We need a waterproof metal-gear micro servo for radio-controlled crawlers. It steers the 1/18 cars, and it shifts gears and locks differentials on the 1/10 ones. These cars get driven through streams and mud, so I want it to survive half an hour under a metre of water (IPX7). Plan on 30,000 a year. We mould, turn, mill, stamp, die-cast and cut gears down to module 0.3 in house. The usual suppliers nearby do sintering, rubber, heat treatment, plating, small motors and electronics.

It drops into the usual 23.5 x 13 mm pocket, held by two M2.5 screws 28 mm apart, cushioned against shock. Keep it under 34 mm from the lead's exit to the top of the output, and under 18 g with its lead. The output has to be the standard 25-tooth spline, 5.9 mm over the tips, with an M2.5 centre screw. It plugs into a normal receiver: three ways at 2.54 mm, 4.8 to 8.4 V, and pulses of 500 to 2500 µs for 180 degrees of travel. Put a choice of arms and the mounting parts in the bag. Links pick up between 7 and 19 mm from the axis.

On 6 V it should stall at 0.34 N m and swing 60 degrees in 0.12 s with no load. On 8.4 V I want 0.44 N m, and the gears mustn't break when a wheel jams. It should hold 0.11 N m for long spells, which is about 0.55 kg hung on the outer hole. New, the output shouldn't rock more than 1.5 degrees. People shove the arms on by hand, so allow a 50 N push on the output, and they will tug the lead.

## Design

**What the crawler asks of 23 millimetres**

The pocket fixes the plan size, so I make the case 23.2 x 12.5 mm. Everything else has to stack inside that outline. The worst load is a jammed wheel on 8.4 V. At 0.44 N m, a link 19 mm out pulls 0.44 / 0.019 = 23 N, and one 7 mm out pulls 63 N. The lasting load is a quarter of that torque, 0.11 N m, which covers the hung weight: 0.55 x 9.81 x 0.019 = 0.10 N m.

**Motor and ratio**

The largest motor that leaves room for a wall is an M10 can, 10 mm across, 8 mm over its flats and 12 mm long. With neodymium magnets I specify 17,000 rpm, and 2.6 mN m and 1 A at stall on 6 V. The speed target is 83.3 rpm, which asks for 17,000 / 83.3 = 204:1. The torque target, with 65% efficiency, asks for 0.34 / (0.0026 x 0.65) = 201:1. The train gives 203:1, so one ratio serves both.

**Four meshes on two shared axes**

Three meshes would need 5.9:1 each. Even a 7-tooth pinion then drives a 41-tooth wheel with a pitch diameter of 12.3 mm at module 0.3, and the case is 10.9 mm wide inside. Four meshes fit: 7:30, 8:32, 9:31 and 9:31.

Four meshes in a row, with an axis for every gear, would take about 23.5 mm between the first and last centres, which is longer than the case. So the compound gears stack on two lines. Two turn on a fixed pin in the middle of the case, and one idles on the output axis. Motor to pin is 5.54 mm and pin to output is 5.98 mm. All the wheels lie within 5.7 mm of height.

**Where steel has to start**

The last mesh carries 0.44 / 0.00465 = 95 N on a 2.3 mm face. At the lasting load, Hertz's formula gives about 1050 MPa on steel flanks. Brass there would still see about 730 MPa, well past what it bears. The last two meshes are therefore steel at 48 HRC: 42CrMo4 for their two pinions and the third mesh's wheel, stainless 420 for the output gear. The second mesh is brass on brass at about 360 MPa. The first wheel is aluminium.

A hob can't cut a pinion that stands against a larger wheel. Each compound gear is therefore two hobbed pieces, with the wheel pressed over the pinion's turned-down teeth, which carry the torque. The output gear joins teeth, stop lug and spline in one piece, and the lug's solid stretch of rim would block a hob. It is metal injection moulded, which 30,000 a year pays for.

**Holding the output straight**

The output gear is pressed onto the position sensor's hardened 1.48 mm shaft, and the two turn as one spindle. It runs in two bronze bushes about 8.3 mm apart between centres, one in the top boss and one in the deck. In a jam on 8.4 V with the link on the innermost hole, mesh and horn together put up to 180 N on the upper bush. Over 6 x 1.4 mm that is 21 MPa.

A ball bearing with a 6 mm bore is 10 mm outside. Its seat, cut from below, would remove the stop blocks, which end at a radius of 4.95 mm. The bush is 7.6 mm and leaves them standing. A push on the output goes through the centre gear to the deck bush, so the sensor's housing doesn't carry it.

The stop lug meets its blocks at 95 degrees, 5 beyond the working travel each way.

**A case in three sections**

The middle section is open both ways. Gears go in from above; motor, sensor and board go in from below. All three sections are injection moulded in PA6-GF30, with 0.5 degrees of draft on the main walls. Four 1.2 x 18 mm screws run from the bottom cover into posts in the top case and form their own threads.

**Keeping water out**

A flat gasket would depend on the pull of four tiny screws in plastic. Instead, each joint has a 0.6 mm silicone cord on an unbroken spigot, squeezed sideways into a 0.45 mm gap by the cover's lip. That is 25%, whatever the screws do. The screws stand inside the cord, so each shank gets its own O-ring under the head. Another O-ring seals the output's neck, squeezed from 0.6 to 0.46 mm. The lead has a TPU gasket moulded onto it, which snaps into the cover with a barb inside.

**Board and wiring**

A 0.8 mm board lies under the motor. It carries the controller, a 3.3 V regulator and a 1.7 A MOSFET bridge, against 1.4 A at stall on 8.4 V. The motor's tags and the sensor's legs are soldered straight into it, so there are no internal wires except the lead's three. These arch through a bay under the sensor, and that slack lets the cover swing aside for soldering. After a second of stall the controller has to cut the drive to a third.

**Bought parts and the bag**

Motor, sensor, gear pin, O-rings, screws, plug and grommets are bought. The bag holds a cross, a double and a single horn in PA6, with holes from 7 to 19 mm. It also holds two M2.5 mounting screws, the horn screw and two grommets, which slide into the tabs' open seats.

**Order of assembly**

1. Press the deck bush into the middle case. Fit the motor with its pinion, then the sensor, from below.
2. Drop in the pin and the three compound gears. Press on the output gear while an anvil in the open bay backs the shaft.
3. Fit the upper cord, then the top case with its O-ring and bush.
4. Fit the lower cord. Pass the lead through the cover and solder it to the board, then solder the board to motor and sensor.
5. Close the cover and drive the four screws.
6. Test every servo for leaks. Shut it in a small chamber with its plug outside, and let in a measured charge of air that brings a tight one to 0.2 bar, twice the pressure of a metre of water. A low or falling reading means a leak, and that servo is rejected. The limits are set on first servos that have stayed dry for half an hour under a metre of water.

Taking out the screws opens the gear room for fresh grease, but changing a gear means pulling the pressed output gear off its shaft. The board is soldered in, so a fault there means a new servo.

**Check against the brief**

- Pocket: met. The body is 23.2 x 12.5 mm and the seats suit screws 28 mm apart, in rubber grommets.
- Arms: met, three horns with holes from 7 to 19 mm.
- Height: met, 30.2 mm from the lead gasket to the spline's end.
- Mass: 16 g by estimate; to be weighed.
- Spline, centre screw and plug: met, with 25 teeth 5.9 mm over the tips, an M2.5 thread and three ways at 2.54 mm.
- Supply: the circuit is planned for 4.8 to 8.4 V; to be tested.
- Travel: met, 180 degrees between stops at 95 each way. The controller's program, still to be written, has to match the 500 to 2500 µs pulses to it.
- Speed on 6 V: missed for now. The motor's free speed gives 17,000 / 203 = 84 rpm, or 0.12 s for 60 degrees, which leaves almost nothing for drag in the gears and the O-ring. Before release the motor needs fewer turns of thicker wire, which raise speed and stall torque together. The drag of a first train settles how many, and the bridge, the heat and the jam loads must then be checked at the higher stall current.
- Stall torque: 0.0026 x 203 x 0.65 = 0.34 N m on 6 V, which leaves nothing for electrical losses until the motor is rewound. On 8.4 V the same sum gives 0.48 before electrical losses, against 0.44 asked. Both rest on an assumed efficiency and are to be tested.
- Lasting 0.11 N m: the tooth roots bear it, at 170 MPa or less in steel that yields above 1000. The flanks' 1050 MPa is close to what 48 HRC steel endures, so their life has still to be worked out; the motor's heat is to be tested.
- Jams: to be tested. The tooth roots see up to 4 x 170 = 680 MPa, below the steel's yield, but flank stress doubles to about 2100 MPa, so repeated stalls wear the train. Before release the last mesh needs harder steel or a wider face.
- Play: about 1 degree by estimate; to be tested.
- 50 N push: about 23 MPa on the deck bush's nose, where bronze yields above 150, and 8 MPa on the nylon floor under it, which bears about 100; met.
- Water and tugs on the lead: to be tested.
- Volume: the moulds suit 30,000 a year. Seven hobbed gears a servo make 210,000 to cut, and the machine hours for them are still to be added up.

Four weak spots come with the small case. In a jam on 8.4 V the gear pin presses its upper nylon seat with about 65 N over 1.18 x 1.4 mm, or 39 MPa. If the output is driven into a stop at full torque, the block sees about 94 MPa, near the nylon's limit, so the controller must keep it off the stops. If spigot and lip are both 0.06 mm out the wrong way, the cord keeps only 5% of squeeze, and less on one side if the cover also sits off centre. Such a servo could leak, which is why each one goes through the air test in step 6. That only sorts out the bad ones: the seal faces must be held closer than 0.06 mm, or the cord and its gap made larger. And the spigots have only 0.22 mm of wall outside each screw hole. If the first mouldings don't fill there, the screws and their holes must be thinner, since the motor's pocket leaves no room to move them inward.

The new winding, the stronger last mesh and the closer seal faces or larger cord aren't in the model that follows.

design.py (build123d, millimetres) builds the pieces and their assembly, and ends with product, the parts list, where each made piece names the folder of its shop programs. Its other words: bodies: what moves as one, the first standing still; joins: how the copies of a body hold; joints: a tree, each at 0 in the pose drawn; flexible: thin and springy; couples: gears, screws, belts and cables; cables: drawn only; order: each copy with the way it comes from, and how far; show: about six seconds of the product at work; beside: lies by the product; part_of: the larger machine; in_place: wound, tied or threaded where it sits; yearly: how many are made in a year; spec: the ratings, loads, sizes and flows of such a product; drives: what moves each axis; tools: tool points with their payload; tolerances: datums, sizes and fits that matter, by piece. Part 1 of 2:

FILE: design.py
"""Waterproof metal-gear sub-micro servo, with its horns, grommets and screws."""
from math import acos, atan2, cos, degrees, pi, radians, sin, tan

from build123d import *


# The servo's own frame: x along the case toward the output, z along the output axis, 0 at the bottom face.
# ---- Case
LENGTH, WIDTH, CORNER_R, EDGE_R = 23.2, 12.5, 0.5, 0.3
WALL, DRAFT, FOOT_R = 0.8, 0.5, 0.15
LOWER_SEAM, UPPER_SEAM, TOP = 5.3, 14.6, 22.6
SEAM_CHAMFER = 0.05
TAB_SPAN, TAB_Z, TAB_T = 29.7, 15.2, 1.6
RIB_W, RIB_H, RIB_FILLET = 1.15, 0.9, 1.5
SEAT_PITCH, SEAT_D, SEAT_RUN = 28, 4.2, 0.25  # for two M2.5 screws in grommets; each seat runs on to the end wall
BOSS_D, BOSS_TOP, COLLAR_D, COLLAR_TOP = 11, 24.8, 7.4, 25.1
LOBE_D, LOBE_TOP, PAD_D = 5.5, 24.4, 2.5
RECESS_X, RECESS_L, RECESS_W, RECESS_DEPTH = -8.9, 4, 9, 0.35
DECK_UNDER, DECK, CEILING = 14.2, 15, 21.3
LEAD_IN, FINE_LEAD_IN = 0.3, 0.15  # the fine one where a wall has no room for more
BAY_X, BAY_TOP = -2.6, 10.6  # room under the sensor
CORING_Y, CORING_L, CORING_W = 3.1, 2.8, 1.3
LEDGE_XS, LEDGE_W, LEDGE_L, LEDGE_GAP = (-8.7, -3.1, 5.9), 0.8, 5.5, 0.1  # ribs that catch the board in a knock

# ---- Seals and case screws
# Each case gasket is a round cord that clings to an unbroken spigot; the cover's lip squeezes it sideways by 25 %, whatever the screws' pull.
GASKET_CORD, LAND, GLAND_W, GLAND_H, LIP_LEAD_IN, LIP_RAMP = 0.6, 0.38, 0.45, 0.75, 0.12, 30
SPIGOT_INSET, GASKET_INSET = LAND + GLAND_W, LAND + GLAND_W / 2
LOWER_SPIGOT_T, SPIGOT_FOOT, UPPER_SPIGOT_T, SPIGOT_TOP = 0.8, 4.1, 0.6, 15.7
SCREW_RELIEF, MOTOR_RELIEF = 2.8, 6  # at the screws and beside the motor a spigot is thin, and only as high as the gland
POST_Z = UPPER_SEAM + GLAND_H
UPPER_GLAND_Z, LOWER_GLAND_Z = UPPER_SEAM + GLAND_H / 2, LOWER_SEAM - GLAND_H / 2
SHAFT_RING, SHAFT_GLAND_D, SHAFT_GLAND_H, LIP_D = (6, 0.6), 6.9, 0.75, 6.2
SCREW_INSET, POST_D = 1.7, 2.4
SCREW_D, SCREW_L, SCREW_THREAD_L, SCREW_HEAD = 1.2, 18, 5, (2.6, 0.5)
CLEAR_D, PILOT_D, PILOT_DEPTH = 1.3, 0.95, 3.9
HEAD_BORE_D, HEAD_Z, HEAD_BOSS_D, HEAD_BOSS_TOP = 2.7, 0.5, 3.6, 1.9
HEAD_BOSS_TAPER = 20  # the bosses lean away from the corners of the board
SCREW_RING, SCREW_GLAND_D, SCREW_GLAND_H, SCREW_GLAND_MOUTH = (1.2, 0.4), 1.8, 0.55, 1.95  # squeezed 25 % against the plain shank
WIRE_D, RIBBON_WEB = 1.2, 0.5
# The wire gasket is moulded onto the lead, and its barb takes a pull on the lead into the cover.
EXIT_X, EXIT_HOLE, EXIT_SQUEEZE = 8.7, (5, 2.4), 0.3
EXIT_COLLAR, EXIT_NOSE, EXIT_BARB, EXIT_BARB_H, EXIT_TAPER = 0.55, 1.2, 0.4, 1.1, 22

# ---- Gear train, from the motor on: (pinion teeth, wheel teeth, the pinion's profile shift), 203 : 1 in all
MESH_1, MESH_2, MESH_3, MESH_4 = (7, 30, 0.5), (8, 32, 0.55), (9, 31, 0.6), (9, 31, 0.5)
MODULE, PRESSURE_ANGLE, BACKLASH = 0.3, 20, 0.02
PINION_ADDENDUM = 0.8  # modules: the shifted pinions are topped to keep a land on their tips
OUTPUT_X = 5.6
CENTRES_SHORT, MOTOR_SHORT = 0.02, 0.01  # the tooth forces part the gears again by the play in their bores
PIN_X = OUTPUT_X - MODULE * (MESH_4[0] + MESH_4[1]) / 2 + CENTRES_SHORT
MOTOR_X = PIN_X - MODULE * (MESH_1[0] + MESH_1[1]) / 2 + MOTOR_SHORT
BOTTOM_FACE, CENTRE_FACE, TOP_FACE, OUTPUT_FACE = 0.5, 1, 1.3, 2.3
WHEEL_GAP, CASE_GAP, HUB_GAP, END_PLAY = 0.2, 0.15, 0.05, 0.1  # between wheels, from wheel to case, between hubs, above each stack
POST_GAP = 0.2  # from the centre wheel's tips to the screw posts beside it
BOTTOM_Z = DECK + CASE_GAP
CENTRE_Z = BOTTOM_Z + BOTTOM_FACE + WHEEL_GAP
TOP_Z = CENTRE_Z + CENTRE_FACE + WHEEL_GAP
OUTPUT_Z = TOP_Z + TOP_FACE + WHEEL_GAP
# Each wheel is pressed over its pinion's turned-down teeth, which carry the torque.
HUB_STEP, HUB_PRESS, HUB_PROUD, ROOT_CLEAR, GEAR_CHAMFER = 0.7, 0.02, 0.05, 0.15, 0.1
PIN_BORE, SHAFT_BORE, BORE_PLAY = 1.2, 1.5, 0.02  # of the gears on the pin and on the sensor's shaft
QUENCH_ROOM = 0.02  # a hardened pinion's bore is cut so much larger, since it moves in the quench and is too small to grind
PIN_D, PIN_L, PIN_Z, PIN_PLAY, THRUST_D = PIN_BORE - BORE_PLAY, 10, 13, 0.01, 2.2  # the pin is captive between two blind seats
PINION_Z, PINION_L, KNURL_D = 15.1, 1.3, 1.08  # the motor's pinion, pressed flush with the knurled end of its shaft

# ---- Output: the standard 25-tooth servo spline, 5.9 over the tips, tapped M2.5
SPLINE_TEETH, SPLINE_D, SPLINE_ROOT_D, SPLINE_Z, SPLINE_TOP, SPLINE_CHAMFER = 25, 5.9, 5.3, 25.4, 29, 0.3
THREAD_D, THREAD_PITCH, COUNTERSINK_D = 2.5, 0.45, 3.7
THREAD_DEPTH, DRILL_DEPTH = 5.7, 6.4
# Output gear and sensor shaft are pressed into one spindle. It runs in two bronze bushes, one in the top boss and one in the deck.
BUSH_BORE, BUSH_D, BUSH_L, BUSH_Z, BUSH_PRESS = 6, 7.6, 1.5, 22.15, 0.09  # both bushes are knurled outside
DECK_BUSH_D, DECK_BUSH_L, DECK_BUSH_NOSE_D, DECK_BUSH_PRESS, DECK_BOSS_D = 3.2, 1.6, 2.4, 0.03, 4.8  # its nose is the spindle's thrust face
NECK_D, NECK_RAMP, SHOULDER_D = BUSH_BORE - BORE_PLAY, 0.35, 6.8
TRAVEL, OVERTRAVEL = 90, 5  # degrees each way
LUG_HALF_ANGLE, TRACK_R, STOP_END = 12, 4.95, 160  # stop lug, its track and the two stop blocks
SHOULDER_TOP, DECK_BUSH_Z = BUSH_Z - END_PLAY, DECK - DECK_BUSH_L
STOP_Z, STOP_FROM = OUTPUT_Z + OUTPUT_FACE + CASE_GAP, TRAVEL + OVERTRAVEL + LUG_HALF_ANGLE
SOCKET_DEPTH, SOCKET_ROUND, SOCKET_PRESS = 2.3, 0.9, 0.015  # round at its mouth, where the shaft bends most, and tight on the flat
CORED_SOCKET = (0.1, 2.7)  # cored under size, and deeper for the chips

# ---- Held closer than the general tolerance, plus or minus; the case moulds are tuned to these at their first trial
PIN_SEAT_TOL, SEAT_TOL, SEAL_FACE_TOL, SOCKET_TOL = 0.035, 0.045, 0.06, 0.011
SEAT_POSITION = 0.11  # the zone's diameter

# ---- Motor (size M10), sensor and board
MOTOR_D, MOTOR_FLATS, MOTOR_L, MOTOR_CHAMFER, POCKET_PLAY, NOSE_PLAY = 10, 8, 12, 0.45, 0.12, 0.02
MOTOR_SHAFT_D, MOTOR_NOSE, MOTOR_TAIL = 1, (4, 0.8), (3.4, 0.7)
MOTOR_CAP = 0.4  # the plastic brush cap stands proud of the steel can, and holds it off the board
MOTOR_TAG_Y, MOTOR_TAG = 3.4, (0.8, 0.2, 1.2)
POT_SIZE, POT_H, POT_CORNER, POT_Z = 8, 3.2, 2, DECK_BUSH_Z - WALL
POT_SHAFT_D, POT_FLAT, POT_PLAY = SHAFT_BORE - BORE_PLAY, 1.2, 0.06  # the housing is free of the shaft's loads
POT_LEG_D, POT_LEG_PITCH, POT_LEG_Y, LEG_PROUD = 0.5, 1.3, 3.6, 0.4  # stiff legs that reach through the board
BOARD_T, BOARD_W, BOARD_FROM, BOARD_TO, BOARD_CHAMFER = 0.8, 10.2, -10.2, 8, 3.55
BOARD_NOTCH_X, BOARD_NOTCH_W = 7.2, 3.6  # lets the lead pass
MOTOR_Z = DECK_UNDER - MOTOR_L
BOARD_Z = MOTOR_Z - BOARD_T
TAIL_HOLE_D, TAG_HOLE_D, LEAD_HOLE_D, SENSE_HOLE_D = 3.6, 1, 0.7, 0.7
LEAD_PADS = [(-0.9, y) for y in (1.4, 0, -1.4)]  # signal, supply, ground
SENSE_PADS = [(OUTPUT_X + k * POT_LEG_PITCH, POT_LEG_Y) for k in (-1, 0, 1)]  # 3.3 V, wiper, ground

# ---- Horns
HORN_H, HORN_HUB_D, ARM_T, ARM_TIP_D, ARM_EDGE_R, ARM_ROOT_R = 5.2, 8.8, 2, 5.6, 0.3, 0.8
HORN_HOLE_D, HORN_HOLE_FIRST, HORN_HOLE_PITCH, HORN_HOLES = 1.5, 7, 3, 5
REACH = HORN_HOLE_FIRST + (HORN_HOLES - 1) * HORN_HOLE_PITCH
HORN_BORE_D, HORN_RECESS_D, HORN_RECESS_DEPTH = 2.7, 5.6, 1
HORN_SOCKET_DEPTH, HORN_SOCKET_PLAY = 3.2, 0.02  # fits the 25-tooth spline

# ---- Loose parts, plug and tie
GROMMET_D, GROMMET_H, GROMMET_BORE, GROMMET_CROWN_D, GROMMET_RIM, GROMMET_MOUTH = 6.3, 4.2, 2.7, 3.4, 0.25, 2.1
GROMMET_GROOVE, GROMMET_GRIP_D = TAB_T - 0.2, 5.3  # the groove narrows from its mouth and pinches the tab
GROMMET_FLAT = (SEAT_PITCH - LENGTH) / 2  # on the side that lies against the case's end wall
CAP_SCREW_L, CAP_HEAD, HORN_SCREW_L, PAN_HEAD = 8, (4.5, 2.5), 6, (5, 2.1)
PLUG_L, PLUG_W, PLUG_T, PLUG_PITCH, PLUG_KEY = 14.8, 7.9, 2.6, 2.54, 0.5  # fits the 2.54 servo header of a receiver
PLUG_CELL, WINDOW_FROM, LATCH_TO, WINDOW_TO = 1.8, 5.9, 8.8, 10.8
CRIMP_X, CONTACT_TO = 3, 14
TIE_D, TIE_HALF_W, TIE_HALF_H, TIE_PITCH, TIE_TURNS = 1.7, 5.4, 5.6, 1.8, 2.1

SCREW_SPOTS = [(i * (LENGTH / 2 - SCREW_INSET), j * (WIDTH / 2 - SCREW_INSET)) for i in (1, -1) for j in (1, -1)]
ON_BASE = (Align.CENTER, Align.CENTER, Align.MIN)
UNDER_BASE = (Align.CENTER, Align.CENTER, Align.MAX)


# ---------------------------------------------------------------- Sketches
def level(z):
    return Plane.XY.offset(z)


def polar(r, angle):
    return r * cos(radians(angle)), r * sin(radians(angle))


def case_outline(z, inset=0):
    with BuildSketch(level(z)) as outline:
        RectangleRounded(LENGTH - 2 * inset, WIDTH - 2 * inset, CORNER_R)
    return outline.sketch


def seal_outline(z, inset):
    """Its corners turn about the case screws."""
    with BuildSketch(level(z)) as outline:
        RectangleRounded(LENGTH - 2 * inset, WIDTH - 2 * inset, SCREW_INSET - inset)
    return outline.sketch


def exit_outline(z, more=0, x=0):
    with BuildSketch(level(z)) as outline:
        with Locations((x, 0)):
            SlotOverall(*(size + 2 * more for size in EXIT_HOLE), rotation=90)
    return outline.sketch


def ribbon_outline(z):
    """The lead's three joined wires."""
    with BuildSketch(level(z)) as outline:
        Rectangle(RIBBON_WEB, 2 * WIRE_D)
        with GridLocations(0, WIRE_D, 1, 3):
            Circle(WIRE_D / 2)
    return outline.sketch


def motor_outline(z, play=0, x=0):
    with BuildSketch(level(z)) as outline:
        with Locations((x, 0)):
            Circle((MOTOR_D + play) / 2)
            Rectangle(MOTOR_FLATS + play, 2 * MOTOR_D, mode=Mode.INTERSECT)
    return outline.sketch


def pot_outline(z, play=0, x=0):
    with BuildSketch(level(z)) as outline:
        with Locations((x, 0)):
            Rectangle(POT_SIZE + play, POT_SIZE + play)
        chamfer(outline.vertices(), POT_CORNER)
    return outline.sketch


def flatted_shaft(z, d=POT_SHAFT_D, over_flat=POT_FLAT):
    with BuildSketch(level(z)) as outline:
        Circle(d / 2)
        with Locations((over_flat - d / 2, 0)):
            Rectangle(d, 2 * d, align=(Align.MIN, Align.CENTER), mode=Mode.SUBTRACT)
    return outline.sketch


def sector(z, r, start, end, x=0):
    with BuildSketch(level(z)) as outline:
        with BuildLine(Location((x, 0))):
            rim = CenterArc((0, 0), r, start, end - start)
            Polyline(rim @ 1, (0, 0), rim @ 0)
        make_face()
    return outline.sketch


def pinion_of(mesh):
    """Teeth, shift, addendum."""
    return mesh[0], mesh[2], PINION_ADDENDUM


def wheel_of(mesh):
    return mesh[1], -mesh[2], 1


def tip_diameter(teeth, shift, addendum):
    return MODULE * (teeth + 2 * (shift + addendum))


def gear_outline(z, teeth, shift, addendum):
    """Involute teeth with rounded roots, the first one on +x."""
    alpha = radians(PRESSURE_ANGLE)
    pitch_r = MODULE * teeth / 2
    base_r, tip_r = pitch_r * cos(alpha), tip_diameter(teeth, shift, addendum) / 2
    root_r = pitch_r + (shift - 1.25) * MODULE
    thickness = MODULE * (pi / 2 + 2 * shift * tan(alpha)) - BACKLASH

    def half_angle(r):
        roll = acos(min(base_r / r, 1))
        return degrees(thickness / (2 * pitch_r) + tan(alpha) - alpha - tan(roll) + roll)

    flank = [(r, half_angle(r)) for r in (base_r, (base_r + tip_r) / 2, tip_r)]
    step = 360 / teeth
    with BuildSketch(level(z)) as outline:
        with BuildLine():
            for k in range(teeth):
                rising = [polar(r, k * step - a) for r, a in flank]
                falling = [polar(r, k * step + a) for r, a in reversed(flank)]
                ThreePointArc(*rising)
                RadiusArc(rising[-1], falling[0], -tip_r)
                ThreePointArc(*falling)
                ThreePointArc(falling[-1], polar(root_r, (k + 0.5) * step), polar(base_r, (k + 1) * step - flank[0][1]))
        make_face()
    return outline.sketch


def hub_diameter(mesh):
    return tip_diameter(*pinion_of(mesh)) - HUB_STEP


def pilot_diameter(mesh):
    """The drilled hole of the wheel that sits on this mesh's pinion: a stock drill, clear of the roots."""
    teeth, shift, _ = pinion_of(mesh)
    return round(20 * (tip_diameter(teeth, shift, -1.25) + ROOT_CLEAR)) / 20


def hub_outline(z, mesh, press=0):
    """A pinion's teeth where they are turned down for its wheel."""
    with BuildSketch() as outline:
        add(gear_outline(0, *pinion_of(mesh)))
        Circle((hub_diameter(mesh) - press) / 2, mode=Mode.INTERSECT)
    return level(z) * outline.sketch


def spline_outline(z, play=0):
    step = 360 / SPLINE_TEETH
    tooth = [(SPLINE_ROOT_D, -0.42), (SPLINE_D, -0.12), (SPLINE_D, 0.12), (SPLINE_ROOT_D, 0.42)]  # diameter, share of a pitch
    with BuildSketch(level(z)) as outline:
        Polygon(*[polar((d + play) / 2, (k + share) * step) for k in range(SPLINE_TEETH) for d, share in tooth], align=None)
    return outline.sketch


# ---------------------------------------------------------------- Case
def gland(seam, sign):
    """The room for a case gasket in a cover's rim, with a ramp onto the lip and another onto the wall behind it."""
    ramp = sign * LIP_LEAD_IN / tan(radians(LIP_RAMP))
    with BuildPart() as room:
        extrude(seal_outline(seam, LAND), amount=sign * GLAND_H)
        extrude(seal_outline(seam, LAND - LIP_LEAD_IN), amount=1.5 * ramp, taper=LIP_RAMP)
        extrude(seal_outline(seam + sign * GLAND_H, WALL - LIP_LEAD_IN), amount=1.5 * ramp, taper=LIP_RAMP)
    return room.part


def inside_spigot(thickness):
    return [size - 2 * (SPIGOT_INSET + thickness) for size in (LENGTH, WIDTH)]


def funnel(d, size, sign=1):
    """The lead-in at the mouth of a hole that runs from z = 0 upward, or downward with sign -1."""
    with BuildPart() as cone:
        Cone(d / 2 + size, d / 2, size, align=ON_BASE, rotation=(90 - 90 * sign, 0, 0))
    return cone.part


def make_top_case():
    with BuildPart() as case:
        # Tabs, with a rib along each edge that sweeps up into the end wall
        rib_top = TAB_Z + TAB_T + RIB_H
        with BuildSketch(level(TAB_Z)):
            RectangleRounded(TAB_SPAN, WIDTH, EDGE_R)
        extrude(amount=TAB_T + RIB_H + RIB_FILLET, taper=DRAFT)
        with BuildSketch(Plane.XZ):
            with Locations([(side * (LENGTH / 2 - 0.1 + TAB_SPAN / 2), rib_top + TOP / 2) for side in (1, -1)]):
                RectangleRounded(TAB_SPAN, TOP, RIB_FILLET)
        extrude(amount=WIDTH, both=True, mode=Mode.SUBTRACT)
        with Locations((0, 0, TAB_Z + TAB_T)):
            Box(2 * TAB_SPAN, WIDTH - 2 * RIB_W, TOP, align=ON_BASE, mode=Mode.SUBTRACT)
        with BuildSketch():
            with GridLocations(SEAT_PITCH - SEAT_RUN, 0, 2, 1):
                SlotCenterToCenter(SEAT_RUN, SEAT_D)
        extrude(amount=TOP, mode=Mode.SUBTRACT)
        # Shell
        extrude(case_outline(TAB_Z), amount=TOP - TAB_Z, taper=DRAFT)
        extrude(case_outline(TAB_Z), amount=UPPER_SEAM - TAB_Z)
        fillet(case.edges().group_by(Axis.Z)[-1], EDGE_R)
        with Locations((RECESS_X, 0, TOP)):
            Box(RECESS_L, RECESS_W, RECESS_DEPTH, align=UNDER_BASE, mode=Mode.SUBTRACT)
        # Lobe and pad over the gear pin, boss and collar round the output
        for x, d, top, edge in ((PIN_X, LOBE_D, LOBE_TOP, 0.2), (OUTPUT_X, BOSS_D, BOSS_TOP, 0.2)):
            with BuildSketch(level(TOP)):
                with Locations((x, 0)):
                    Circle(d / 2)
            extrude(amount=top - TOP, taper=DRAFT)
            fillet(case.edges().group_by(Axis.Z)[-1], edge)
        with Locations((PIN_X, 0, LOBE_TOP)):
            Cylinder(PAD_D / 2, BOSS_TOP - LOBE_TOP, align=ON_BASE)
        with Locations((OUTPUT_X, 0, BOSS_TOP)):
            Cylinder(COLLAR_D / 2, COLLAR_TOP - BOSS_TOP, align=ON_BASE)
        # Gear room, gasket gland and screw posts
        extrude(seal_outline(UPPER_SEAM, WALL), amount=CEILING - UPPER_SEAM, taper=DRAFT, mode=Mode.SUBTRACT)
        add(gland(UPPER_SEAM, 1), mode=Mode.SUBTRACT)
        with BuildSketch(level(POST_Z)):
            with Locations(SCREW_SPOTS):
                Circle(POST_D / 2)
        extrude(amount=CEILING - POST_Z, taper=-DRAFT)
        with Locations([(x, y, POST_Z) for x, y in SCREW_SPOTS]):
            Cylinder(PILOT_D / 2, PILOT_DEPTH, align=ON_BASE, mode=Mode.SUBTRACT)
            add(funnel(PILOT_D, FINE_LEAD_IN), mode=Mode.SUBTRACT)
        # The two posts at the output end are relieved where the centre wheel passes them
        with Locations((OUTPUT_X, 0, POST_Z)):
            Cylinder(tip_diameter(*wheel_of(MESH_2)) / 2 + POST_GAP, TOP_Z + CASE_GAP - POST_Z, align=ON_BASE, mode=Mode.SUBTRACT)
        # Stop blocks, track of the stop lug, bush seat, O-ring gland and lip
        for angles in ((STOP_FROM, STOP_END), (-STOP_END, -STOP_FROM)):
            extrude(sector(STOP_Z, TRACK_R, *angles, OUTPUT_X), amount=CEILING - STOP_Z)
        extrude(sector(CEILING, TRACK_R, -STOP_FROM, STOP_FROM, OUTPUT_X), amount=SHOULDER_TOP + CASE_GAP - CEILING, mode=Mode.SUBTRACT)
        with Locations((OUTPUT_X, 0, STOP_Z)):
            seat_depth = BUSH_Z + BUSH_L - STOP_Z
            Cylinder((BUSH_D - BUSH_PRESS) / 2, seat_depth, align=ON_BASE, mode=Mode.SUBTRACT)
            add(funnel(BUSH_D - BUSH_PRESS, FINE_LEAD_IN), mode=Mode.SUBTRACT)
            Cylinder(SHAFT_GLAND_D / 2, seat_depth + SHAFT_GLAND_H, align=ON_BASE, mode=Mode.SUBTRACT)
            Cylinder(LIP_D / 2, COLLAR_TOP, align=ON_BASE, mode=Mode.SUBTRACT)
            with Locations((0, 0, seat_depth)):
                add(funnel(SHAFT_GLAND_D, FINE_LEAD_IN), mode=Mode.SUBTRACT)
        # Seat of the gear pin
        with Locations((PIN_X, 0, CEILING)):
            Cylinder((PIN_D + PIN_PLAY) / 2, PIN_Z + PIN_L + CASE_GAP - CEILING, align=ON_BASE, mode=Mode.SUBTRACT)
            add(funnel(PIN_D + PIN_PLAY, FINE_LEAD_IN), mode=Mode.SUBTRACT)
    return case.part


def make_middle_case():
    with BuildPart() as case:
        widest = LOWER_SEAM + SEAM_CHAMFER
        extrude(case_outline(widest), amount=UPPER_SEAM - widest, taper=DRAFT)
        extrude(case_outline(widest), amount=-SEAM_CHAMFER, taper=45)
        # An unbroken spigot at either end carries the gasket and locates the cover; the upper one is a rim round the deck
        extrude(seal_outline(SPIGOT_FOOT, SPIGOT_INSET), amount=SPIGOT_TOP - SPIGOT_FOOT)
        with BuildSketch(level(DECK)):
            Rectangle(*inside_spigot(UPPER_SPIGOT_T))
            with Locations(SCREW_SPOTS):
                Circle(POST_D / 2, mode=Mode.SUBTRACT)
        extrude(amount=SPIGOT_TOP - DECK, mode=Mode.SUBTRACT)
        with Locations([(x, y, POST_Z) for x, y in SCREW_SPOTS]):
            Box(SCREW_RELIEF, SCREW_RELIEF, GLAND_H, align=ON_BASE, mode=Mode.SUBTRACT)
        with BuildSketch(level(LOWER_SEAM - GLAND_H)):
            with Locations(SCREW_SPOTS):
                Rectangle(SCREW_RELIEF, SCREW_RELIEF)
            with Locations((MOTOR_X, 0)):
                Rectangle(MOTOR_RELIEF, WIDTH)
        extrude(amount=-GLAND_H, mode=Mode.SUBTRACT)
        with Locations((PIN_X, 0, DECK)):
            Cylinder(THRUST_D / 2, BOTTOM_Z - HUB_PROUD - DECK, align=ON_BASE)
        # Bay for the lead's slack, between the screw posts
        inside_l, inside_w = inside_spigot(LOWER_SPIGOT_T)
        with BuildSketch(level(SPIGOT_FOOT)) as bay:
            with Locations((BAY_X, 0)):
                Rectangle(inside_l / 2 - BAY_X, inside_w, align=(Align.MIN, Align.CENTER))
            chamfer(bay.vertices().group_by(Axis.X)[-1], POT_CORNER)
        extrude(amount=BAY_TOP - SPIGOT_FOOT, taper=DRAFT, mode=Mode.SUBTRACT)
        # Motor pocket: its flats take the reaction torque
        shoulder = DECK_UNDER - MOTOR_CHAMFER + POCKET_PLAY
        extrude(motor_outline(shoulder, POCKET_PLAY, MOTOR_X), amount=SPIGOT_FOOT - shoulder, taper=-DRAFT, mode=Mode.SUBTRACT)
        extrude(motor_outline(shoulder, POCKET_PLAY, MOTOR_X), amount=DECK_UNDER - shoulder, taper=45, mode=Mode.SUBTRACT)
        with Locations((MOTOR_X, 0, DECK_UNDER)):
            Cylinder((MOTOR_NOSE[0] + NOSE_PLAY) / 2, DECK - DECK_UNDER, align=ON_BASE, mode=Mode.SUBTRACT)
            add(funnel(MOTOR_NOSE[0] + NOSE_PLAY, LEAD_IN), mode=Mode.SUBTRACT)
        # Sensor pocket, and coring beside the gear pin
        extrude(pot_outline(DECK_UNDER, POCKET_PLAY, OUTPUT_X), amount=BAY_TOP - DECK_UNDER, taper=-DRAFT, mode=Mode.SUBTRACT)
        extrude(pot_outline(BAY_TOP, POCKET_PLAY + 2 * FINE_LEAD_IN, OUTPUT_X), amount=2 * FINE_LEAD_IN, taper=45, mode=Mode.SUBTRACT)
        with BuildSketch(level(BAY_TOP)):
            with Locations((PIN_X, CORING_Y), (PIN_X, -CORING_Y)):
                SlotOverall(CORING_L, CORING_W, rotation=90)
        extrude(amount=DECK_UNDER - BAY_TOP - CASE_GAP, taper=DRAFT, mode=Mode.SUBTRACT)
        # Boss of the deck bush: its floor takes a push on the output, and the sensor lies against its end
        with Locations((OUTPUT_X, 0, POT_Z)):
            Cylinder(DECK_BOSS_D / 2, DECK_UNDER - POT_Z, align=ON_BASE)
            Cylinder((SHAFT_BORE + POCKET_PLAY) / 2, DECK - POT_Z, align=ON_BASE, mode=Mode.SUBTRACT)
            add(funnel(SHAFT_BORE + POCKET_PLAY, LEAD_IN), mode=Mode.SUBTRACT)
        with Locations((OUTPUT_X, 0, DECK)):
            Cylinder((DECK_BUSH_D - DECK_BUSH_PRESS) / 2, DECK_BUSH_L, align=UNDER_BASE, mode=Mode.SUBTRACT)
            add(funnel(DECK_BUSH_D - DECK_BUSH_PRESS, FINE_LEAD_IN, -1), mode=Mode.SUBTRACT)
        # Seat of the gear pin, and the screws' holes
        with Locations((PIN_X, 0, BOTTOM_Z - HUB_PROUD)):
            Cylinder((PIN_D + PIN_PLAY) / 2, BOTTOM_Z - HUB_PROUD - PIN_Z, align=UNDER_BASE, mode=Mode.SUBTRACT)
            add(funnel(PIN_D + PIN_PLAY, FINE_LEAD_IN, -1), mode=Mode.SUBTRACT)
        with Locations(SCREW_SPOTS):
            Cylinder(CLEAR_D / 2, SPIGOT_TOP, align=ON_BASE, mode=Mode.SUBTRACT)
    return case.part


def make_bottom_cover():
    with BuildPart() as cover:
        extrude(case_outline(LOWER_SEAM), amount=-LOWER_SEAM, taper=DRAFT)
        fillet(cover.edges().group_by(Axis.Z)[0], FOOT_R)
        extrude(seal_outline(LOWER_SEAM, WALL), amount=WALL - LOWER_SEAM, taper=DRAFT, mode=Mode.SUBTRACT)
        add(gland(LOWER_SEAM, -1), mode=Mode.SUBTRACT)
        # Screw bosses, and the ledges under the board
        with BuildSketch(level(WALL)):
            with Locations(SCREW_SPOTS):
                Circle(HEAD_BOSS_D / 2)
            Rectangle(LENGTH - WALL, WIDTH - WALL, mode=Mode.INTERSECT)
        extrude(amount=HEAD_BOSS_TOP - WALL, taper=HEAD_BOSS_TAPER)
        with Locations([(x, 0, WALL) for x in LEDGE_XS]):
            Box(LEDGE_W, LEDGE_L, BOARD_Z - LEDGE_GAP - WALL, align=ON_BASE)
        # Sunk screw heads, each on a ring of land round its O-ring
        with Locations(SCREW_SPOTS):
            Cylinder(HEAD_BORE_D / 2, HEAD_Z, align=ON_BASE, mode=Mode.SUBTRACT)
            Cylinder(SCREW_GLAND_D / 2, HEAD_Z + SCREW_GLAND_H, align=ON_BASE, mode=Mode.SUBTRACT)
            Cylinder(CLEAR_D / 2, HEAD_BOSS_TOP, align=ON_BASE, mode=Mode.SUBTRACT)
            with Locations((0, 0, HEAD_Z)):
                Cone(SCREW_GLAND_MOUTH / 2, SCREW_GLAND_D / 2, FINE_LEAD_IN, align=ON_BASE, mode=Mode.SUBTRACT)
        # Hole for the wire gasket
        extrude(exit_outline(0, 0, EXIT_X), amount=WALL, mode=Mode.SUBTRACT)
        extrude(exit_outline(0, FINE_LEAD_IN, EXIT_X), amount=2 * FINE_LEAD_IN, taper=45, mode=Mode.SUBTRACT)
    return cover.part


# ---------------------------------------------------------------- Seals
def make_case_gasket():
    with BuildPart() as gasket:
        with BuildSketch(Plane.YZ):
            with Locations((WIDTH / 2 - GASKET_INSET, 0)):
                Circle(GASKET_CORD / 2)
        sweep(path=seal_outline(0, GASKET_INSET).wire())
    return gasket.part


def make_wire_gasket():
    """z = 0 is the cover's outer face: collar outside, neck in the hole, barb inside."""
    with BuildPart() as gasket:
        extrude(exit_outline(0, EXIT_COLLAR), amount=-EXIT_NOSE, taper=EXIT_TAPER)
        extrude(exit_outline(0, EXIT_SQUEEZE / 2), amount=WALL)
        extrude(exit_outline(WALL, EXIT_BARB), amount=EXIT_BARB_H, taper=EXIT_TAPER)
        extrude(ribbon_outline(0), amount=WALL + EXIT_BARB_H, both=True, mode=Mode.SUBTRACT)
    return gasket.part


def make_o_ring(bore, cord):
    with BuildPart() as ring:
        Torus((bore + cord) / 2, cord / 2)
    return ring.part


def make_shaft_o_ring():
    return make_o_ring(*SHAFT_RING)


def make_screw_o_ring():
    return make_o_ring(*SCREW_RING)


# ---------------------------------------------------------------- Gear train
def make_wheel(mesh, face, next_mesh, turn=0):
    """Driven in mesh; its bore is splined to the pinion of next_mesh, which stands turned by turn against it."""
    pilot_r = pilot_diameter(next_mesh) / 2
    with BuildPart() as wheel:
        extrude(gear_outline(0, *wheel_of(mesh)), amount=face)
        with Locations((0, 0, face)):
            CounterSinkHole(pilot_r, pilot_r + GEAR_CHAMFER, counter_sink_angle=90)
        extrude(Rot(Z=turn) * hub_outline(0, next_mesh, HUB_PRESS), amount=face, mode=Mode.SUBTRACT)
    return wheel.part


def make_pinion(mesh, wheel_face, length, bore):
    """The hub goes through the wheel, whose underside lies at z = 0; the teeth stand on top of it."""
    with BuildPart() as pinion:
        extrude(hub_outline(-HUB_PROUD, mesh), amount=wheel_face + HUB_PROUD)
        with Locations((0, 0, -HUB_PROUD)):
            foot_r = hub_diameter(mesh) / 2 - GEAR_CHAMFER
            Cone(foot_r, foot_r + length, length, align=ON_BASE, mode=Mode.INTERSECT)
        extrude(gear_outline(wheel_face, *pinion_of(mesh)), amount=length - wheel_face)
        Hole(bore / 2)
        with Locations((0, 0, -HUB_PROUD)):
            add(funnel(bore, GEAR_CHAMFER), mode=Mode.SUBTRACT)
    return pinion.part


# mesh, the face of its wheel, the height of its top, its bore
BOTTOM_PINION = (MESH_2, BOTTOM_FACE, TOP_Z - HUB_PROUD - HUB_GAP - BOTTOM_Z, PIN_BORE)
CENTRE_PINION = (MESH_3, CENTRE_FACE, OUTPUT_Z - HUB_GAP - CENTRE_Z, SHAFT_BORE + QUENCH_ROOM)
TOP_PINION = (MESH_4, TOP_FACE, CEILING - END_PLAY - TOP_Z, PIN_BORE + QUENCH_ROOM)
# mesh, face, the mesh of its pinion, that pinion's turn against it
BOTTOM_WHEEL = (MESH_1, BOTTOM_FACE, MESH_2, -180 / MESH_1[1])
CENTRE_WHEEL = (MESH_2, CENTRE_FACE, MESH_3, -180 / MESH_2[1])
TOP_WHEEL = (MESH_3, TOP_FACE, MESH_4, 0)


def make_bottom_wheel():
    return make_wheel(*BOTTOM_WHEEL)


def make_centre_wheel():
    return make_wheel(*CENTRE_WHEEL)


def make_top_wheel():
    return make_wheel(*TOP_WHEEL)


def make_bottom_pinion():
    return make_pinion(*BOTTOM_PINION)


def make_centre_pinion():
    return make_pinion(*CENTRE_PINION)


def make_top_pinion():
    return make_pinion(*TOP_PINION)


def make_motor_pinion():
    with BuildPart() as pinion:
        extrude(gear_outline(0, *pinion_of(MESH_1)), amount=PINION_L)
        Hole(MOTOR_SHAFT_D / 2)
        add(funnel(MOTOR_SHAFT_D, GEAR_CHAMFER), mode=Mode.SUBTRACT)
    return pinion.part


def make_output_blank(neck_d=NECK_D):
    """The output gear as it is sintered; z = 0 is its underside."""
    spline_z, top = SPLINE_Z - OUTPUT_Z, SPLINE_TOP - OUTPUT_Z
    with BuildPart() as gear:
        extrude(spline_outline(spline_z), amount=top - spline_z)
        with Locations((0, 0, top - SPLINE_CHAMFER - SPLINE_D)):
            Cone(1.5 * SPLINE_D, SPLINE_D / 2 - SPLINE_CHAMFER - 0.05, SPLINE_D + SPLINE_CHAMFER, align=ON_BASE, mode=Mode.INTERSECT)
        Cylinder(neck_d / 2, spline_z, align=ON_BASE)
        # A ramp at the spline's foot leads the O-ring onto the neck
        with Locations((0, 0, spline_z)):
            Cone(NECK_D / 2, SPLINE_ROOT_D / 2 - 0.05, NECK_RAMP, align=ON_BASE)
        Cylinder(SHOULDER_D / 2, SHOULDER_TOP - OUTPUT_Z, align=ON_BASE)
        extrude(gear_outline(0, *wheel_of(MESH_4)), amount=OUTPUT_FACE)
        # The stop lug stands on a solid stretch of the rim, where no tooth ever meshes
        extrude(sector(0, tip_diameter(*wheel_of(MESH_4)) / 2, -LUG_HALF_ANGLE, LUG_HALF_ANGLE), amount=SHOULDER_TOP - OUTPUT_Z)
        cored_d = POT_SHAFT_D - CORED_SOCKET[0]
        extrude(flatted_shaft(0, cored_d, POT_FLAT - CORED_SOCKET[0]), amount=CORED_SOCKET[1], mode=Mode.SUBTRACT)
        Cylinder(cored_d / 2, SOCKET_ROUND, align=ON_BASE, mode=Mode.SUBTRACT)
        add(funnel(cored_d, FINE_LEAD_IN + CORED_SOCKET[0] / 2), mode=Mode.SUBTRACT)
    return gear.part


def make_output_gear():
    core_d = THREAD_D - THREAD_PITCH
    with BuildPart() as gear:
        add(make_output_blank())
        # Socket for the sensor's flatted shaft, and the thread for the horn's screw
        extrude(flatted_shaft(0, over_flat=POT_FLAT - SOCKET_PRESS), amount=SOCKET_DEPTH, mode=Mode.SUBTRACT)
        Cylinder(POT_SHAFT_D / 2, SOCKET_ROUND, align=ON_BASE, mode=Mode.SUBTRACT)
        with Locations((0, 0, SPLINE_TOP - OUTPUT_Z)):
            CounterSinkHole(THREAD_D / 2, COUNTERSINK_D / 2, THREAD_DEPTH, counter_sink_angle=90)
            Hole(core_d / 2, DRILL_DEPTH)
        with Locations((0, 0, SPLINE_TOP - OUTPUT_Z - DRILL_DEPTH)):
            Cone(0, core_d / 2, 0.3 * core_d, align=UNDER_BASE, mode=Mode.SUBTRACT)
    return gear.part


def make_output_bush():
    with BuildPart() as bush:
        Cylinder(BUSH_D / 2, BUSH_L, align=ON_BASE)
        Hole(BUSH_BORE / 2)
        chamfer(bush.edges().group_by(Axis.Z)[-1], GEAR_CHAMFER)
    return bush.part


def make_deck_bush():
    """Its nose rises past the bottom wheel and carries the centre gear."""
    with BuildPart() as bush:
        Cylinder(DECK_BUSH_D / 2, DECK_BUSH_L, align=ON_BASE)
        Cylinder(DECK_BUSH_NOSE_D / 2, CENTRE_Z - HUB_PROUD - DECK_BUSH_Z, align=ON_BASE)
        Hole(SHAFT_BORE / 2)
    return bush.part


def make_gear_pin():
    with BuildPart() as pin:
        Cylinder(PIN_D / 2, PIN_L, align=ON_BASE)
        chamfer(pin.edges().filter_by(GeomType.CIRCLE), FINE_LEAD_IN)
    return pin.part


# ---------------------------------------------------------------- Motor, sensor and board
def make_motor_can():
    """Can with its magnets, brush cap and solder tags; z = 0 is the cap's face."""
    with BuildPart() as can:
        extrude(motor_outline(MOTOR_CAP), amount=MOTOR_L - MOTOR_CAP)
        chamfer(can.edges().group_by(Axis.Z)[-1], MOTOR_CHAMFER)
        extrude(motor_outline(0, -2 * MOTOR_CAP), amount=MOTOR_CAP)
        with Locations((0, 0, MOTOR_L)):
            Cylinder(MOTOR_NOSE[0] / 2, MOTOR_NOSE[1], align=ON_BASE)
        Cylinder(MOTOR_TAIL[0] / 2, MOTOR_TAIL[1], align=UNDER_BASE)
        with GridLocations(0, 2 * MOTOR_TAG_Y, 1, 2):
            Box(*MOTOR_TAG, align=UNDER_BASE)
        with Locations((0, 0, 1)):
            Cylinder(3.3, MOTOR_L - 1.5, align=ON_BASE, mode=Mode.SUBTRACT)
        Hole(MOTOR_SHAFT_D / 2 + 0.02)
    return can.part


def make_motor_rotor():
    """Shaft with a three-pole iron armature and its commutator."""
    with BuildPart() as rotor:
        with BuildSketch(level(4)):
            Circle(3.1)
            with PolarLocations(3, 3):
                Rectangle(2.4, 0.7, mode=Mode.SUBTRACT)
        extrude(amount=6.5)
        with Locations((0, 0, 1.05)):
            Cylinder(0.9, MOTOR_L - 1.6, align=ON_BASE)
        with Locations((0, 0, -0.5)):
            Cylinder(MOTOR_SHAFT_D / 2, PINION_Z - MOTOR_Z + 0.5, align=ON_BASE)
        # Straight knurl, plain at its tips
        with Locations((0, 0, PINION_Z - MOTOR_Z)):
            Cylinder(KNURL_D / 2, PINION_L, align=ON_BASE)
        chamfer(rotor.edges().group_by(Axis.Z)[-1], FINE_LEAD_IN)
    return rotor.part


def make_potentiometer():
    """Housing with its carbon track and three legs; z = 0 lies against the deck's boss."""
    with BuildPart() as pot:
        extrude(pot_outline(0), amount=-POT_H)
        chamfer(pot.edges().group_by(Axis.Z)[-1], LEAD_IN)
        with Locations([(x - OUTPUT_X, y, -POT_H) for x, y in SENSE_PADS]):
            Cylinder(POT_LEG_D / 2, POT_Z - POT_H - BOARD_Z + LEG_PROUD, align=UNDER_BASE)
        chamfer(pot.edges().group_by(Axis.Z)[0], FINE_LEAD_IN)
        with Locations((0, 0, -1.5)):
            Cylinder(3.2, 0.9, align=UNDER_BASE, mode=Mode.SUBTRACT)
        Hole((POT_SHAFT_D + POT_PLAY) / 2)
    return pot.part


def make_sensor_shaft():
    """The potentiometer's shaft with its sprung wiper disc; it is also the centre gear's axle. The output gear seats on the step of its flat."""
    flat_z, tip_z = OUTPUT_Z + SOCKET_ROUND - POT_Z, OUTPUT_Z + SOCKET_DEPTH - END_PLAY - LEAD_IN - POT_Z
    with BuildPart() as shaft:
        with Locations((0, 0, -POT_H)):
            Cylinder(POT_SHAFT_D / 2, POT_H + flat_z, align=ON_BASE)
        with Locations((0, 0, -1.65)):
            Cylinder(3, 0.6, align=UNDER_BASE)
        extrude(flatted_shaft(flat_z), amount=tip_z - flat_z)
        extrude(flatted_shaft(tip_z), amount=LEAD_IN, taper=LIP_RAMP)
    return shaft.part


def make_board():
    with BuildPart() as board:
        with BuildSketch() as outline:
            with Locations((BOARD_FROM, 0)):
                Rectangle(BOARD_TO - BOARD_FROM, BOARD_W, align=(Align.MIN, Align.CENTER))
            chamfer(outline.vertices().group_by(Axis.X)[0], BOARD_CHAMFER)
            mouth = BOARD_NOTCH_W / 2 + BOARD_TO - BOARD_NOTCH_X
            Polygon((BOARD_TO, -mouth), (BOARD_TO, mouth), (BOARD_NOTCH_X, BOARD_NOTCH_W / 2), (BOARD_NOTCH_X, -BOARD_NOTCH_W / 2),
                    align=None, mode=Mode.SUBTRACT)
        extrude(amount=BOARD_T)
        for spots, d in (([(MOTOR_X, 0)], TAIL_HOLE_D), ([(MOTOR_X, MOTOR_TAG_Y), (MOTOR_X, -MOTOR_TAG_Y)], TAG_HOLE_D), (LEAD_PADS, LEAD_HOLE_D), (SENSE_PADS, SENSE_HOLE_D)):
            with Locations(spots):
                Hole(d / 2)
    return board.part


# ---------------------------------------------------------------- Horns
def make_horn(arms):
    """z = 0 is the mouth of the spline socket; the first arm points along +x."""
    lean = degrees(acos((HORN_HUB_D - ARM_TIP_D) / 2 / REACH))
    root, tip = polar(HORN_HUB_D / 2, lean), polar(ARM_TIP_D / 2, lean)
    with BuildPart() as horn:
        with BuildSketch(level(HORN_H - ARM_T)) as plate:
            Circle(HORN_HUB_D / 2)
            with PolarLocations(0, arms):
                Polygon((root[0], -root[1]), (REACH + tip[0], -tip[1]), (REACH + tip[0], tip[1]), root, align=None)
            with PolarLocations(REACH, arms):
                Circle(ARM_TIP_D / 2)
            if arms > 2:
                fillet(plate.vertices().sort_by_distance((0, 0))[:arms], ARM_ROOT_R)
        extrude(amount=ARM_T, taper=2 * DRAFT)
        fillet(horn.edges().group_by(Axis.Z)[-1], ARM_EDGE_R)
        with BuildSketch(level(HORN_H - ARM_T)):
            Circle(HORN_HUB_D / 2)
        extrude(amount=ARM_T - HORN_H, taper=DRAFT)
        fillet(horn.edges().group_by(Axis.Z)[0], ARM_EDGE_R)
        extrude(spline_outline(0, HORN_SOCKET_PLAY), amount=HORN_SOCKET_DEPTH, mode=Mode.SUBTRACT)
        Cone(SPLINE_D / 2 + 0.1, SPLINE_ROOT_D / 2 - 0.1, 0.5, align=ON_BASE, mode=Mode.SUBTRACT)
        with Locations((0, 0, HORN_H)):
            CounterBoreHole(HORN_BORE_D / 2, HORN_RECESS_D / 2, HORN_RECESS_DEPTH)
        for k in range(HORN_HOLES):
            with PolarLocations(HORN_HOLE_FIRST + k * HORN_HOLE_PITCH, arms):
                Hole(HORN_HOLE_D / 2)
    return horn.part


def make_cross_horn():
    return make_horn(4)


def make_double_horn():
    return make_horn(2)


def make_single_horn():
    return make_horn(1)


# ---------------------------------------------------------------- Other bought parts
def make_grommet():
    """A spool with domed flanges; z = 0 is its middle, and the flat looks toward +y."""
    rim_r, lip = GROMMET_D / 2, GROMMET_MOUTH / 2
    with BuildPart() as grommet:
        with BuildSketch(Plane.XZ):
            with BuildLine():
                crown = Polyline((GROMMET_CROWN_D / 2, GROMMET_H / 2), (GROMMET_BORE / 2, GROMMET_H / 2), (GROMMET_BORE / 2, 0), (SEAT_D / 2, 0),
                                 (SEAT_D / 2, GROMMET_GROOVE / 2), (GROMMET_GRIP_D / 2, GROMMET_GROOVE / 2), (rim_r, lip), (rim_r, lip + GROMMET_RIM))
                TangentArc(crown @ 0, crown @ 1, tangent=(1, 0))
            make_face()
        revolve(axis=Axis.Z)
        mirror(about=Plane.XY)
        split(bisect_by=Plane.XZ.offset(-GROMMET_FLAT))
    return grommet.part


def make_pan_screw(d, length, head, point):
    with BuildPart() as screw:
        Cylinder(head[0] / 2, head[1], align=ON_BASE)
        fillet(screw.edges().group_by(Axis.Z)[-1], head[1] / 2)
        Cylinder(d / 2, length, align=UNDER_BASE)
        chamfer(screw.edges().group_by(Axis.Z)[0], point)
        with BuildSketch(level(head[1])):
            Rectangle(0.5 * head[0], 0.12 * head[0])
            Rectangle(0.12 * head[0], 0.5 * head[0])
        extrude(amount=-0.55 * head[1], mode=Mode.SUBTRACT)
    return screw.part


def make_case_screw():
    return make_pan_screw(SCREW_D, SCREW_L, SCREW_HEAD, 0.3)


def make_horn_screw():
    return make_pan_screw(THREAD_D, HORN_SCREW_L, PAN_HEAD, 0.3)


def make_mounting_screw():
    with BuildPart() as screw:
        Cylinder(CAP_HEAD[0] / 2, CAP_HEAD[1], align=ON_BASE)
        fillet(screw.edges().filter_by(GeomType.CIRCLE), 0.25)
        Cylinder(THREAD_D / 2, CAP_SCREW_L, align=UNDER_BASE)
        chamfer(screw.edges().group_by(Axis.Z)[0], 0.3)
        with BuildSketch(level(CAP_HEAD[1])):
            RegularPolygon(1, 6, major_radius=False)
        extrude(amount=-1.4, mode=Mode.SUBTRACT)
    return screw.part


def make_plug_housing():
    """The wires enter at x = 0; the latch windows look up."""
    ways = [(0, k * PLUG_PITCH, 0) for k in (-1, 0, 1)]
    from_x = (Align.MIN, Align.CENTER, Align.CENTER)
    with BuildPart() as plug:
        Box(PLUG_L, PLUG_W, PLUG_T, align=from_x)
        chamfer(plug.edges().filter_by(Axis.X).group_by(Axis.Z)[0], PLUG_KEY)
        with Locations(ways):
            Box(CONTACT_TO, PLUG_CELL, PLUG_CELL, align=from_x, mode=Mode.SUBTRACT)
            Box(PLUG_L, 1, 1, align=from_x, mode=Mode.SUBTRACT)
            with Locations((WINDOW_FROM, 0, PLUG_T / 2)):
                Box(WINDOW_TO - WINDOW_FROM, PLUG_CELL, PLUG_T, align=from_x, mode=Mode.SUBTRACT)
            with Locations((WINDOW_FROM, 0, PLUG_CELL / 2)):
                Box(LATCH_TO - WINDOW_FROM, 1.1, 0.6, align=from_x)
    return plug.part


def make_plug_contact():
    """A box socket for a 0.64 square pin, and the crimp barrel behind it."""
    from_x = (Align.MIN, Align.CENTER, Align.CENTER)
    with BuildPart() as contact:
        with Locations((LATCH_TO, 0, 0)):
            Box(CONTACT_TO - LATCH_TO, PLUG_CELL - 0.1, PLUG_CELL - 0.04, align=from_x)
        with Locations((CRIMP_X, 0, -0.15)):
            Box(LATCH_TO - CRIMP_X, 1.4, 1.4, align=from_x)
        with Locations((LATCH_TO + 0.5, 0, 0)):
            Box(PLUG_L, 1.2, 1.2, align=from_x, mode=Mode.SUBTRACT)
    return contact.part


def make_twist_tie():
    """Wound about x."""
    steps = round(TIE_TURNS * 12)
    turns = [TIE_TURNS * (k / steps - 0.5) for k in range(steps + 1)]
    with BuildPart() as tie:
        with BuildLine():
            wire = Spline(*[(TIE_PITCH * t, -TIE_HALF_W * sin(2 * pi * (t + 0.5)), TIE_HALF_H * cos(2 * pi * (t + 0.5))) for t in turns])
        with BuildSketch(Plane(wire @ 0, z_dir=wire % 0)):
            Circle(TIE_D / 2)
        sweep(path=wire, is_frenet=True)
    return tie.part


# ---------------------------------------------------------------- Where things stand
SERVO_TURN, COVER_FOOT = -40, LENGTH / 2 - 0.1
SERVO_LEAN = degrees(atan2(TAB_SPAN / 2 - COVER_FOOT, TAB_Z))
SERVO = Rot(Z=SERVO_TURN) * Rot(X=-SERVO_LEAN) * Plane((0, 0, COVER_FOOT), x_dir=(0, 0, 1), z_dir=(0, -1, 0)).location
HUB_FOOT = HORN_HUB_D / 2 - ARM_EDGE_R
HORN_LEAN = degrees(atan2(HORN_H - ARM_T - 0.05, REACH + ARM_TIP_D / 2 - HUB_FOOT))
SINGLE_HORN = Pos(48, -20.1) * Rot(Z=-84) * Rot(Y=HORN_LEAN) * Pos(-HUB_FOOT, 0, 0.005)
PLUG = Pos(34.1, 2.7, 10) * Rot(Z=-18) * Rot(Y=11) * Rot(X=-17)
HANK = Pos(26, 9) * Rot(Z=-33)  # the folded lead: x along the hank, 0 at its tie
TIE = HANK * Pos(0.3, 0.3, 6.8) * Rot(Y=15)


def point(frame, *xyz):
    return (frame * Pos(*xyz)).position


def way(frame, *xyz):
    return point(frame, *xyz) - frame.position


UP, DOWN = way(SERVO, 0, 0, 1), way(SERVO, 0, 0, -1)

# The lead's middle wire in the hank: x, y, z, and how far the ribbon leans to its left.
HANK_PATH = [
    (-16, -12.5, 16.5, 85), (-15, -8.5, 10, 60), (-12, -5, 5.5, 25), (-6.5, -2.5, 4.3, 5), (0, -1.6, 4.2, 0), (7, -2, 4, 0),
    (11.5, -1.6, 2.8, 0), (13.5, 0.8, 2.2, 0), (11.5, 3.2, 2.2, 0), (6, 3.4, 3.2, 0), (0, 3.4, 4.4, 0), (-6, 5, 3.6, 0),
    (-12, 7.2, 3.8, 10), (-19, 8.2, 4.8, 15), (-24, 6, 6, 40), (-24, 1.6, 5.6, 55), (-20, -1.2, 4.4, 45), (-14, -1.4, 2.6, 20),
    (-7, -0.6, 3, 0), (0, -0.2, 4.2, 0), (5.5, -0.7, 3.6, 0), (9.5, -0.5, 2.6, 0), (10.8, 0.8, 2.2, 0), (9.3, 1.9, 2.4, 0),
    (5, 2, 3.4, 0), (0, 1.8, 4.2, 0), (-6, 2.6, 4.4, 0), (-12, 3.8, 6, 10), (-17, 4.2, 7.8, 30), (-18.3, 1.4, 8.2, 55),
    (-15, -1.4, 7.8, 45), (-10, -0.8, 6.6, 30), (-5, 1, 7.8, 5), (0, 1.5, 8.2, 0), (5, 2, 7.6, 0), (9, 2.6, 6.6, 0),
    (10.6, 4, 6.4, 0), (8.5, 5, 7, 0), (4, 4, 8, 0), (0, 3, 8.3, 0), (-6, 3.4, 9.6, 0), (-10.5, 2.8, 10.6, 25),
    (-11.5, 0.2, 11, 50), (-8.6, -1.6, 10.4, 35), (-4, -0.6, 9, 5), (0, 0.1, 8.3, 0), (5, 0.4, 7, 30), (10, 0.8, 5.8, 70),
    (14.5, 1.2, 5, 60), (17, -0.6, 3.4, 15), (16.4, -3.4, 2.4, 0), (11, -4, 2.6, 0), (4, -3.5, 3.4, 0), (0, -3, 4.2, 0),
    (-7, -4.8, 4.4, 0), (-11.5, -7.6, 5.6, 10), (-12.8, -10, 8, 30), (-10.5, -9.2, 10.2, 25), (-6, -5.2, 10.3, 15), (0, -1.6, 8.8, 15),
    (5, -1.2, 9.6, 45),
]


def lead_wire(side, pad, finish):
    """One of the lead's three wires, from its pad on the board to its contact; side 1 is the signal, -1 the ground.
    Its arch in the bay is the slack that lets the cover swing aside while the board is soldered."""
    across = side * WIRE_D
    arch_r, arch_z = (EXIT_X - pad[0]) / 2, MOTOR_Z + WIRE_D
    inside = [((pad[0], pad[1], MOTOR_Z), (0, 0, 1)), ((EXIT_X - arch_r, across, arch_z + arch_r), (1, 0, 0)),
              ((EXIT_X, across, arch_z), (0, 0, -1)), ((EXIT_X, across, -EXIT_NOSE), (0, 0, -1))]
    through = [(point(SERVO, *spot), way(SERVO, *heading)) for spot, heading in inside]
    spots = [point(SERVO, EXIT_X, 0, -EXIT_NOSE), *[point(HANK, *row[:3]) for row in HANK_PATH], PLUG.position]
    for before, spot, after, row in zip(spots, spots[1:], spots[2:], HANK_PATH):
        heading = ((spot - before).normalized() + (after - spot).normalized()).normalized()
        left = Vector(0, 0, 1).cross(heading).normalized()
        upright, sideways = polar(side * WIRE_D, row[3])
        through.append((spot + heading.cross(left) * upright + left * sideways, heading))
    through += [(point(PLUG, x, side * PLUG_PITCH, 0), way(PLUG, 1, 0, 0)) for x in (0, CRIMP_X)]
    return {"d": WIRE_D, "finish": finish, "through": [["case", spot, heading] for spot, heading in through]}


if __name__ == "__main__":
    gasket, case_screw, screw_ring = make_case_gasket(), make_case_screw(), make_screw_o_ring()
    contact, grommet, mounting_screw = make_plug_contact(), make_grommet(), make_mounting_screw()
    HEAD_DOWN = Rot(X=180)
    assembly = Compound(children=[
        SERVO * make_middle_case(),  # Middle case-1
        SERVO * make_top_case(),  # Top case-1
        SERVO * make_bottom_cover(),  # Bottom cover-1
        *[SERVO * Pos(0, 0, z) * gasket for z in (UPPER_GLAND_Z, LOWER_GLAND_Z)],  # Case gasket
        SERVO * Pos(EXIT_X, 0, 0) * make_wire_gasket(),  # Wire gasket-1
        *[SERVO * Pos(x, y, HEAD_Z) * HEAD_DOWN * case_screw for x, y in SCREW_SPOTS],  # Case screw
        *[SERVO * Pos(x, y, HEAD_Z + SCREW_GLAND_H / 2) * screw_ring for x, y in SCREW_SPOTS],  # Screw O-ring
        SERVO * Pos(MOTOR_X, 0, MOTOR_Z) * make_motor_can(),  # Motor can-1
        SERVO * Pos(MOTOR_X, 0, MOTOR_Z) * make_motor_rotor(),  # Motor rotor-1
        SERVO * Pos(MOTOR_X, 0, PINION_Z) * make_motor_pinion(),  # Motor pinion-1
        SERVO * Pos(PIN_X, 0, PIN_Z) * make_gear_pin(),  # Gear pin-1
        SERVO * Pos(PIN_X, 0, BOTTOM_Z) * Rot(Z=-BOTTOM_WHEEL[3]) * make_bottom_wheel(),  # Bottom wheel-1
        SERVO * Pos(PIN_X, 0, BOTTOM_Z) * make_bottom_pinion(),  # Bottom pinion-1
        SERVO * Pos(OUTPUT_X, 0, CENTRE_Z) * Rot(Z=-CENTRE_WHEEL[3]) * make_centre_wheel(),  # Centre wheel-1
        SERVO * Pos(OUTPUT_X, 0, CENTRE_Z) * make_centre_pinion(),  # Centre pinion-1
        SERVO * Pos(PIN_X, 0, TOP_Z) * make_top_wheel(),  # Top wheel-1
        SERVO * Pos(PIN_X, 0, TOP_Z) * make_top_pinion(),  # Top pinion-1
        SERVO * Pos(OUTPUT_X, 0, OUTPUT_Z) * make_output_gear(),  # Output gear-1
        SERVO * Pos(OUTPUT_X, 0, BUSH_Z) * make_output_bush(),  # Output bush-1
        SERVO * Pos(OUTPUT_X, 0, DECK_BUSH_Z) * make_deck_bush(),  # Deck bush-1
        SERVO * Pos(OUTPUT_X, 0, BUSH_Z + BUSH_L + SHAFT_GLAND_H / 2) * make_shaft_o_ring(),  # Shaft O-ring-1
        SERVO * Pos(OUTPUT_X, 0, POT_Z) * make_potentiometer(),  # Potentiometer-1
        SERVO * Pos(OUTPUT_X, 0, POT_Z) * make_sensor_shaft(),  # Sensor shaft-1
        SERVO * Pos(0, 0, BOARD_Z) * make_board(),  # Board-1
        PLUG * make_plug_housing(),  # Plug housing-1
        *[PLUG * Pos(0, k * PLUG_PITCH, 0) * contact for k in (1, 0, -1)],  # Plug contact
        TIE * make_twist_tie(),  # Twist tie-1
        Pos(23.4, -26.9) * Rot(Z=-34.5) * make_cross_horn(),  # Cross horn-1
        Pos(31.9, -51.1) * Rot(Z=4.5) * make_double_horn(),  # Double horn-1
        SINGLE_HORN * make_single_horn(),  # Single horn-1
        *[Pos(x, y, GROMMET_H / 2) * grommet for x, y in ((-8.1, -26.1), (2.1, -25.9))],  # Grommet
        *[Pos(x, y, CAP_HEAD[1]) * HEAD_DOWN * mounting_screw for x, y in ((-7.5, -39.6), (2.2, -39.8))],  # Mounting screw
        Pos(-0.6, -48.6, PAN_HEAD[1]) * HEAD_DOWN * make_horn_screw(),  # Horn screw-1
    ])


def hinge(name, x, **more):
    return {"name": name, "type": "hinge", "on": "case", "moves": name, "at": point(SERVO, x, 0, DECK), "axis": UP, **more}


def meshes(follows, drive, mesh, pinion, wheel):
    return {"follows": follows, "drive": drive, "ratio": -mesh[1] / mesh[0], "between": [pinion, wheel]}


def put(copies, side, travel):
    return {"put": copies, "from": side, "travel": travel}


def compound_gear(name):
    return [{"group": f"{name} gear", "steps": [{"put": [f"{name.title()} pinion-1"]}, put([f"{name.title()} wheel-1"], DOWN, 4)]},
            put([f"@{name} gear"], UP, 12)]


def sealed_screw(k):
    return [{"group": f"screw {k}", "steps": [{"put": [f"Case screw-{k}"]}, put([f"Screw O-ring-{k}"], UP, SCREW_L + 1)]},
            put([f"@screw {k}"], DOWN, SCREW_L + 2)]


def seat(x, z, tolerance):
    return {"at": [x, 0, z], "size": [-tolerance, tolerance], "position": SEAT_POSITION}


def seal_faces(z, inset):
    """The four sides of a spigot or lip that squeeze a case gasket."""
    x, y = LENGTH / 2 - inset, WIDTH / 2 - inset
    return [{"at": [*spot, z], "place": SEAL_FACE_TOL} for spot in ((x, 0), (-x, 0), (0, y), (0, -y))]


BLUE, WHITE, BLACK_RUBBER = "#1f4fa3 plastic", "#ecebe6 plastic", "black rubber"
MOTOR = "brushed iron-core DC motor M10 with neodymium magnets and a plastic brush cap, 6 V, 17000 rpm, 2.6 mN m and 1 A at stall, knurled shaft"
POTENTIOMETER = "servo potentiometer 5 kOhm, 220 degrees, with long legs and a flatted shaft of hardened steel"
SERVO_PLUG = "servo plug, JR type, 3 ways at 2.54, with gilt crimp sockets, 3 A"
FROM_ABOVE = [0, 0, 1]

product = {
    "name": "Waterproof metal-gear sub-micro servo",
    "yearly": 30000,
    "part_of": "radio-controlled car",
    "pieces": {
        "Top case": {"folder": "top_case", "material": "PA6-GF30", "finish": BLUE},
        "Middle case": {"folder": "middle_case", "material": "PA6-GF30", "finish": BLUE},
        "Bottom cover": {"folder": "bottom_cover", "material": "PA6-GF30", "finish": BLUE},
        "Case gasket": {"folder": "case_gasket", "material": "silicone", "finish": "grey rubber"},
        "Wire gasket": {"folder": "wire_gasket", "material": "TPU", "finish": BLACK_RUBBER},
        "Motor pinion": {"folder": "motor_pinion", "material": "brass C360", "finish": "brass"},
        "Bottom wheel": {"folder": "bottom_wheel", "material": "aluminium 7075-T6", "finish": "aluminium"},
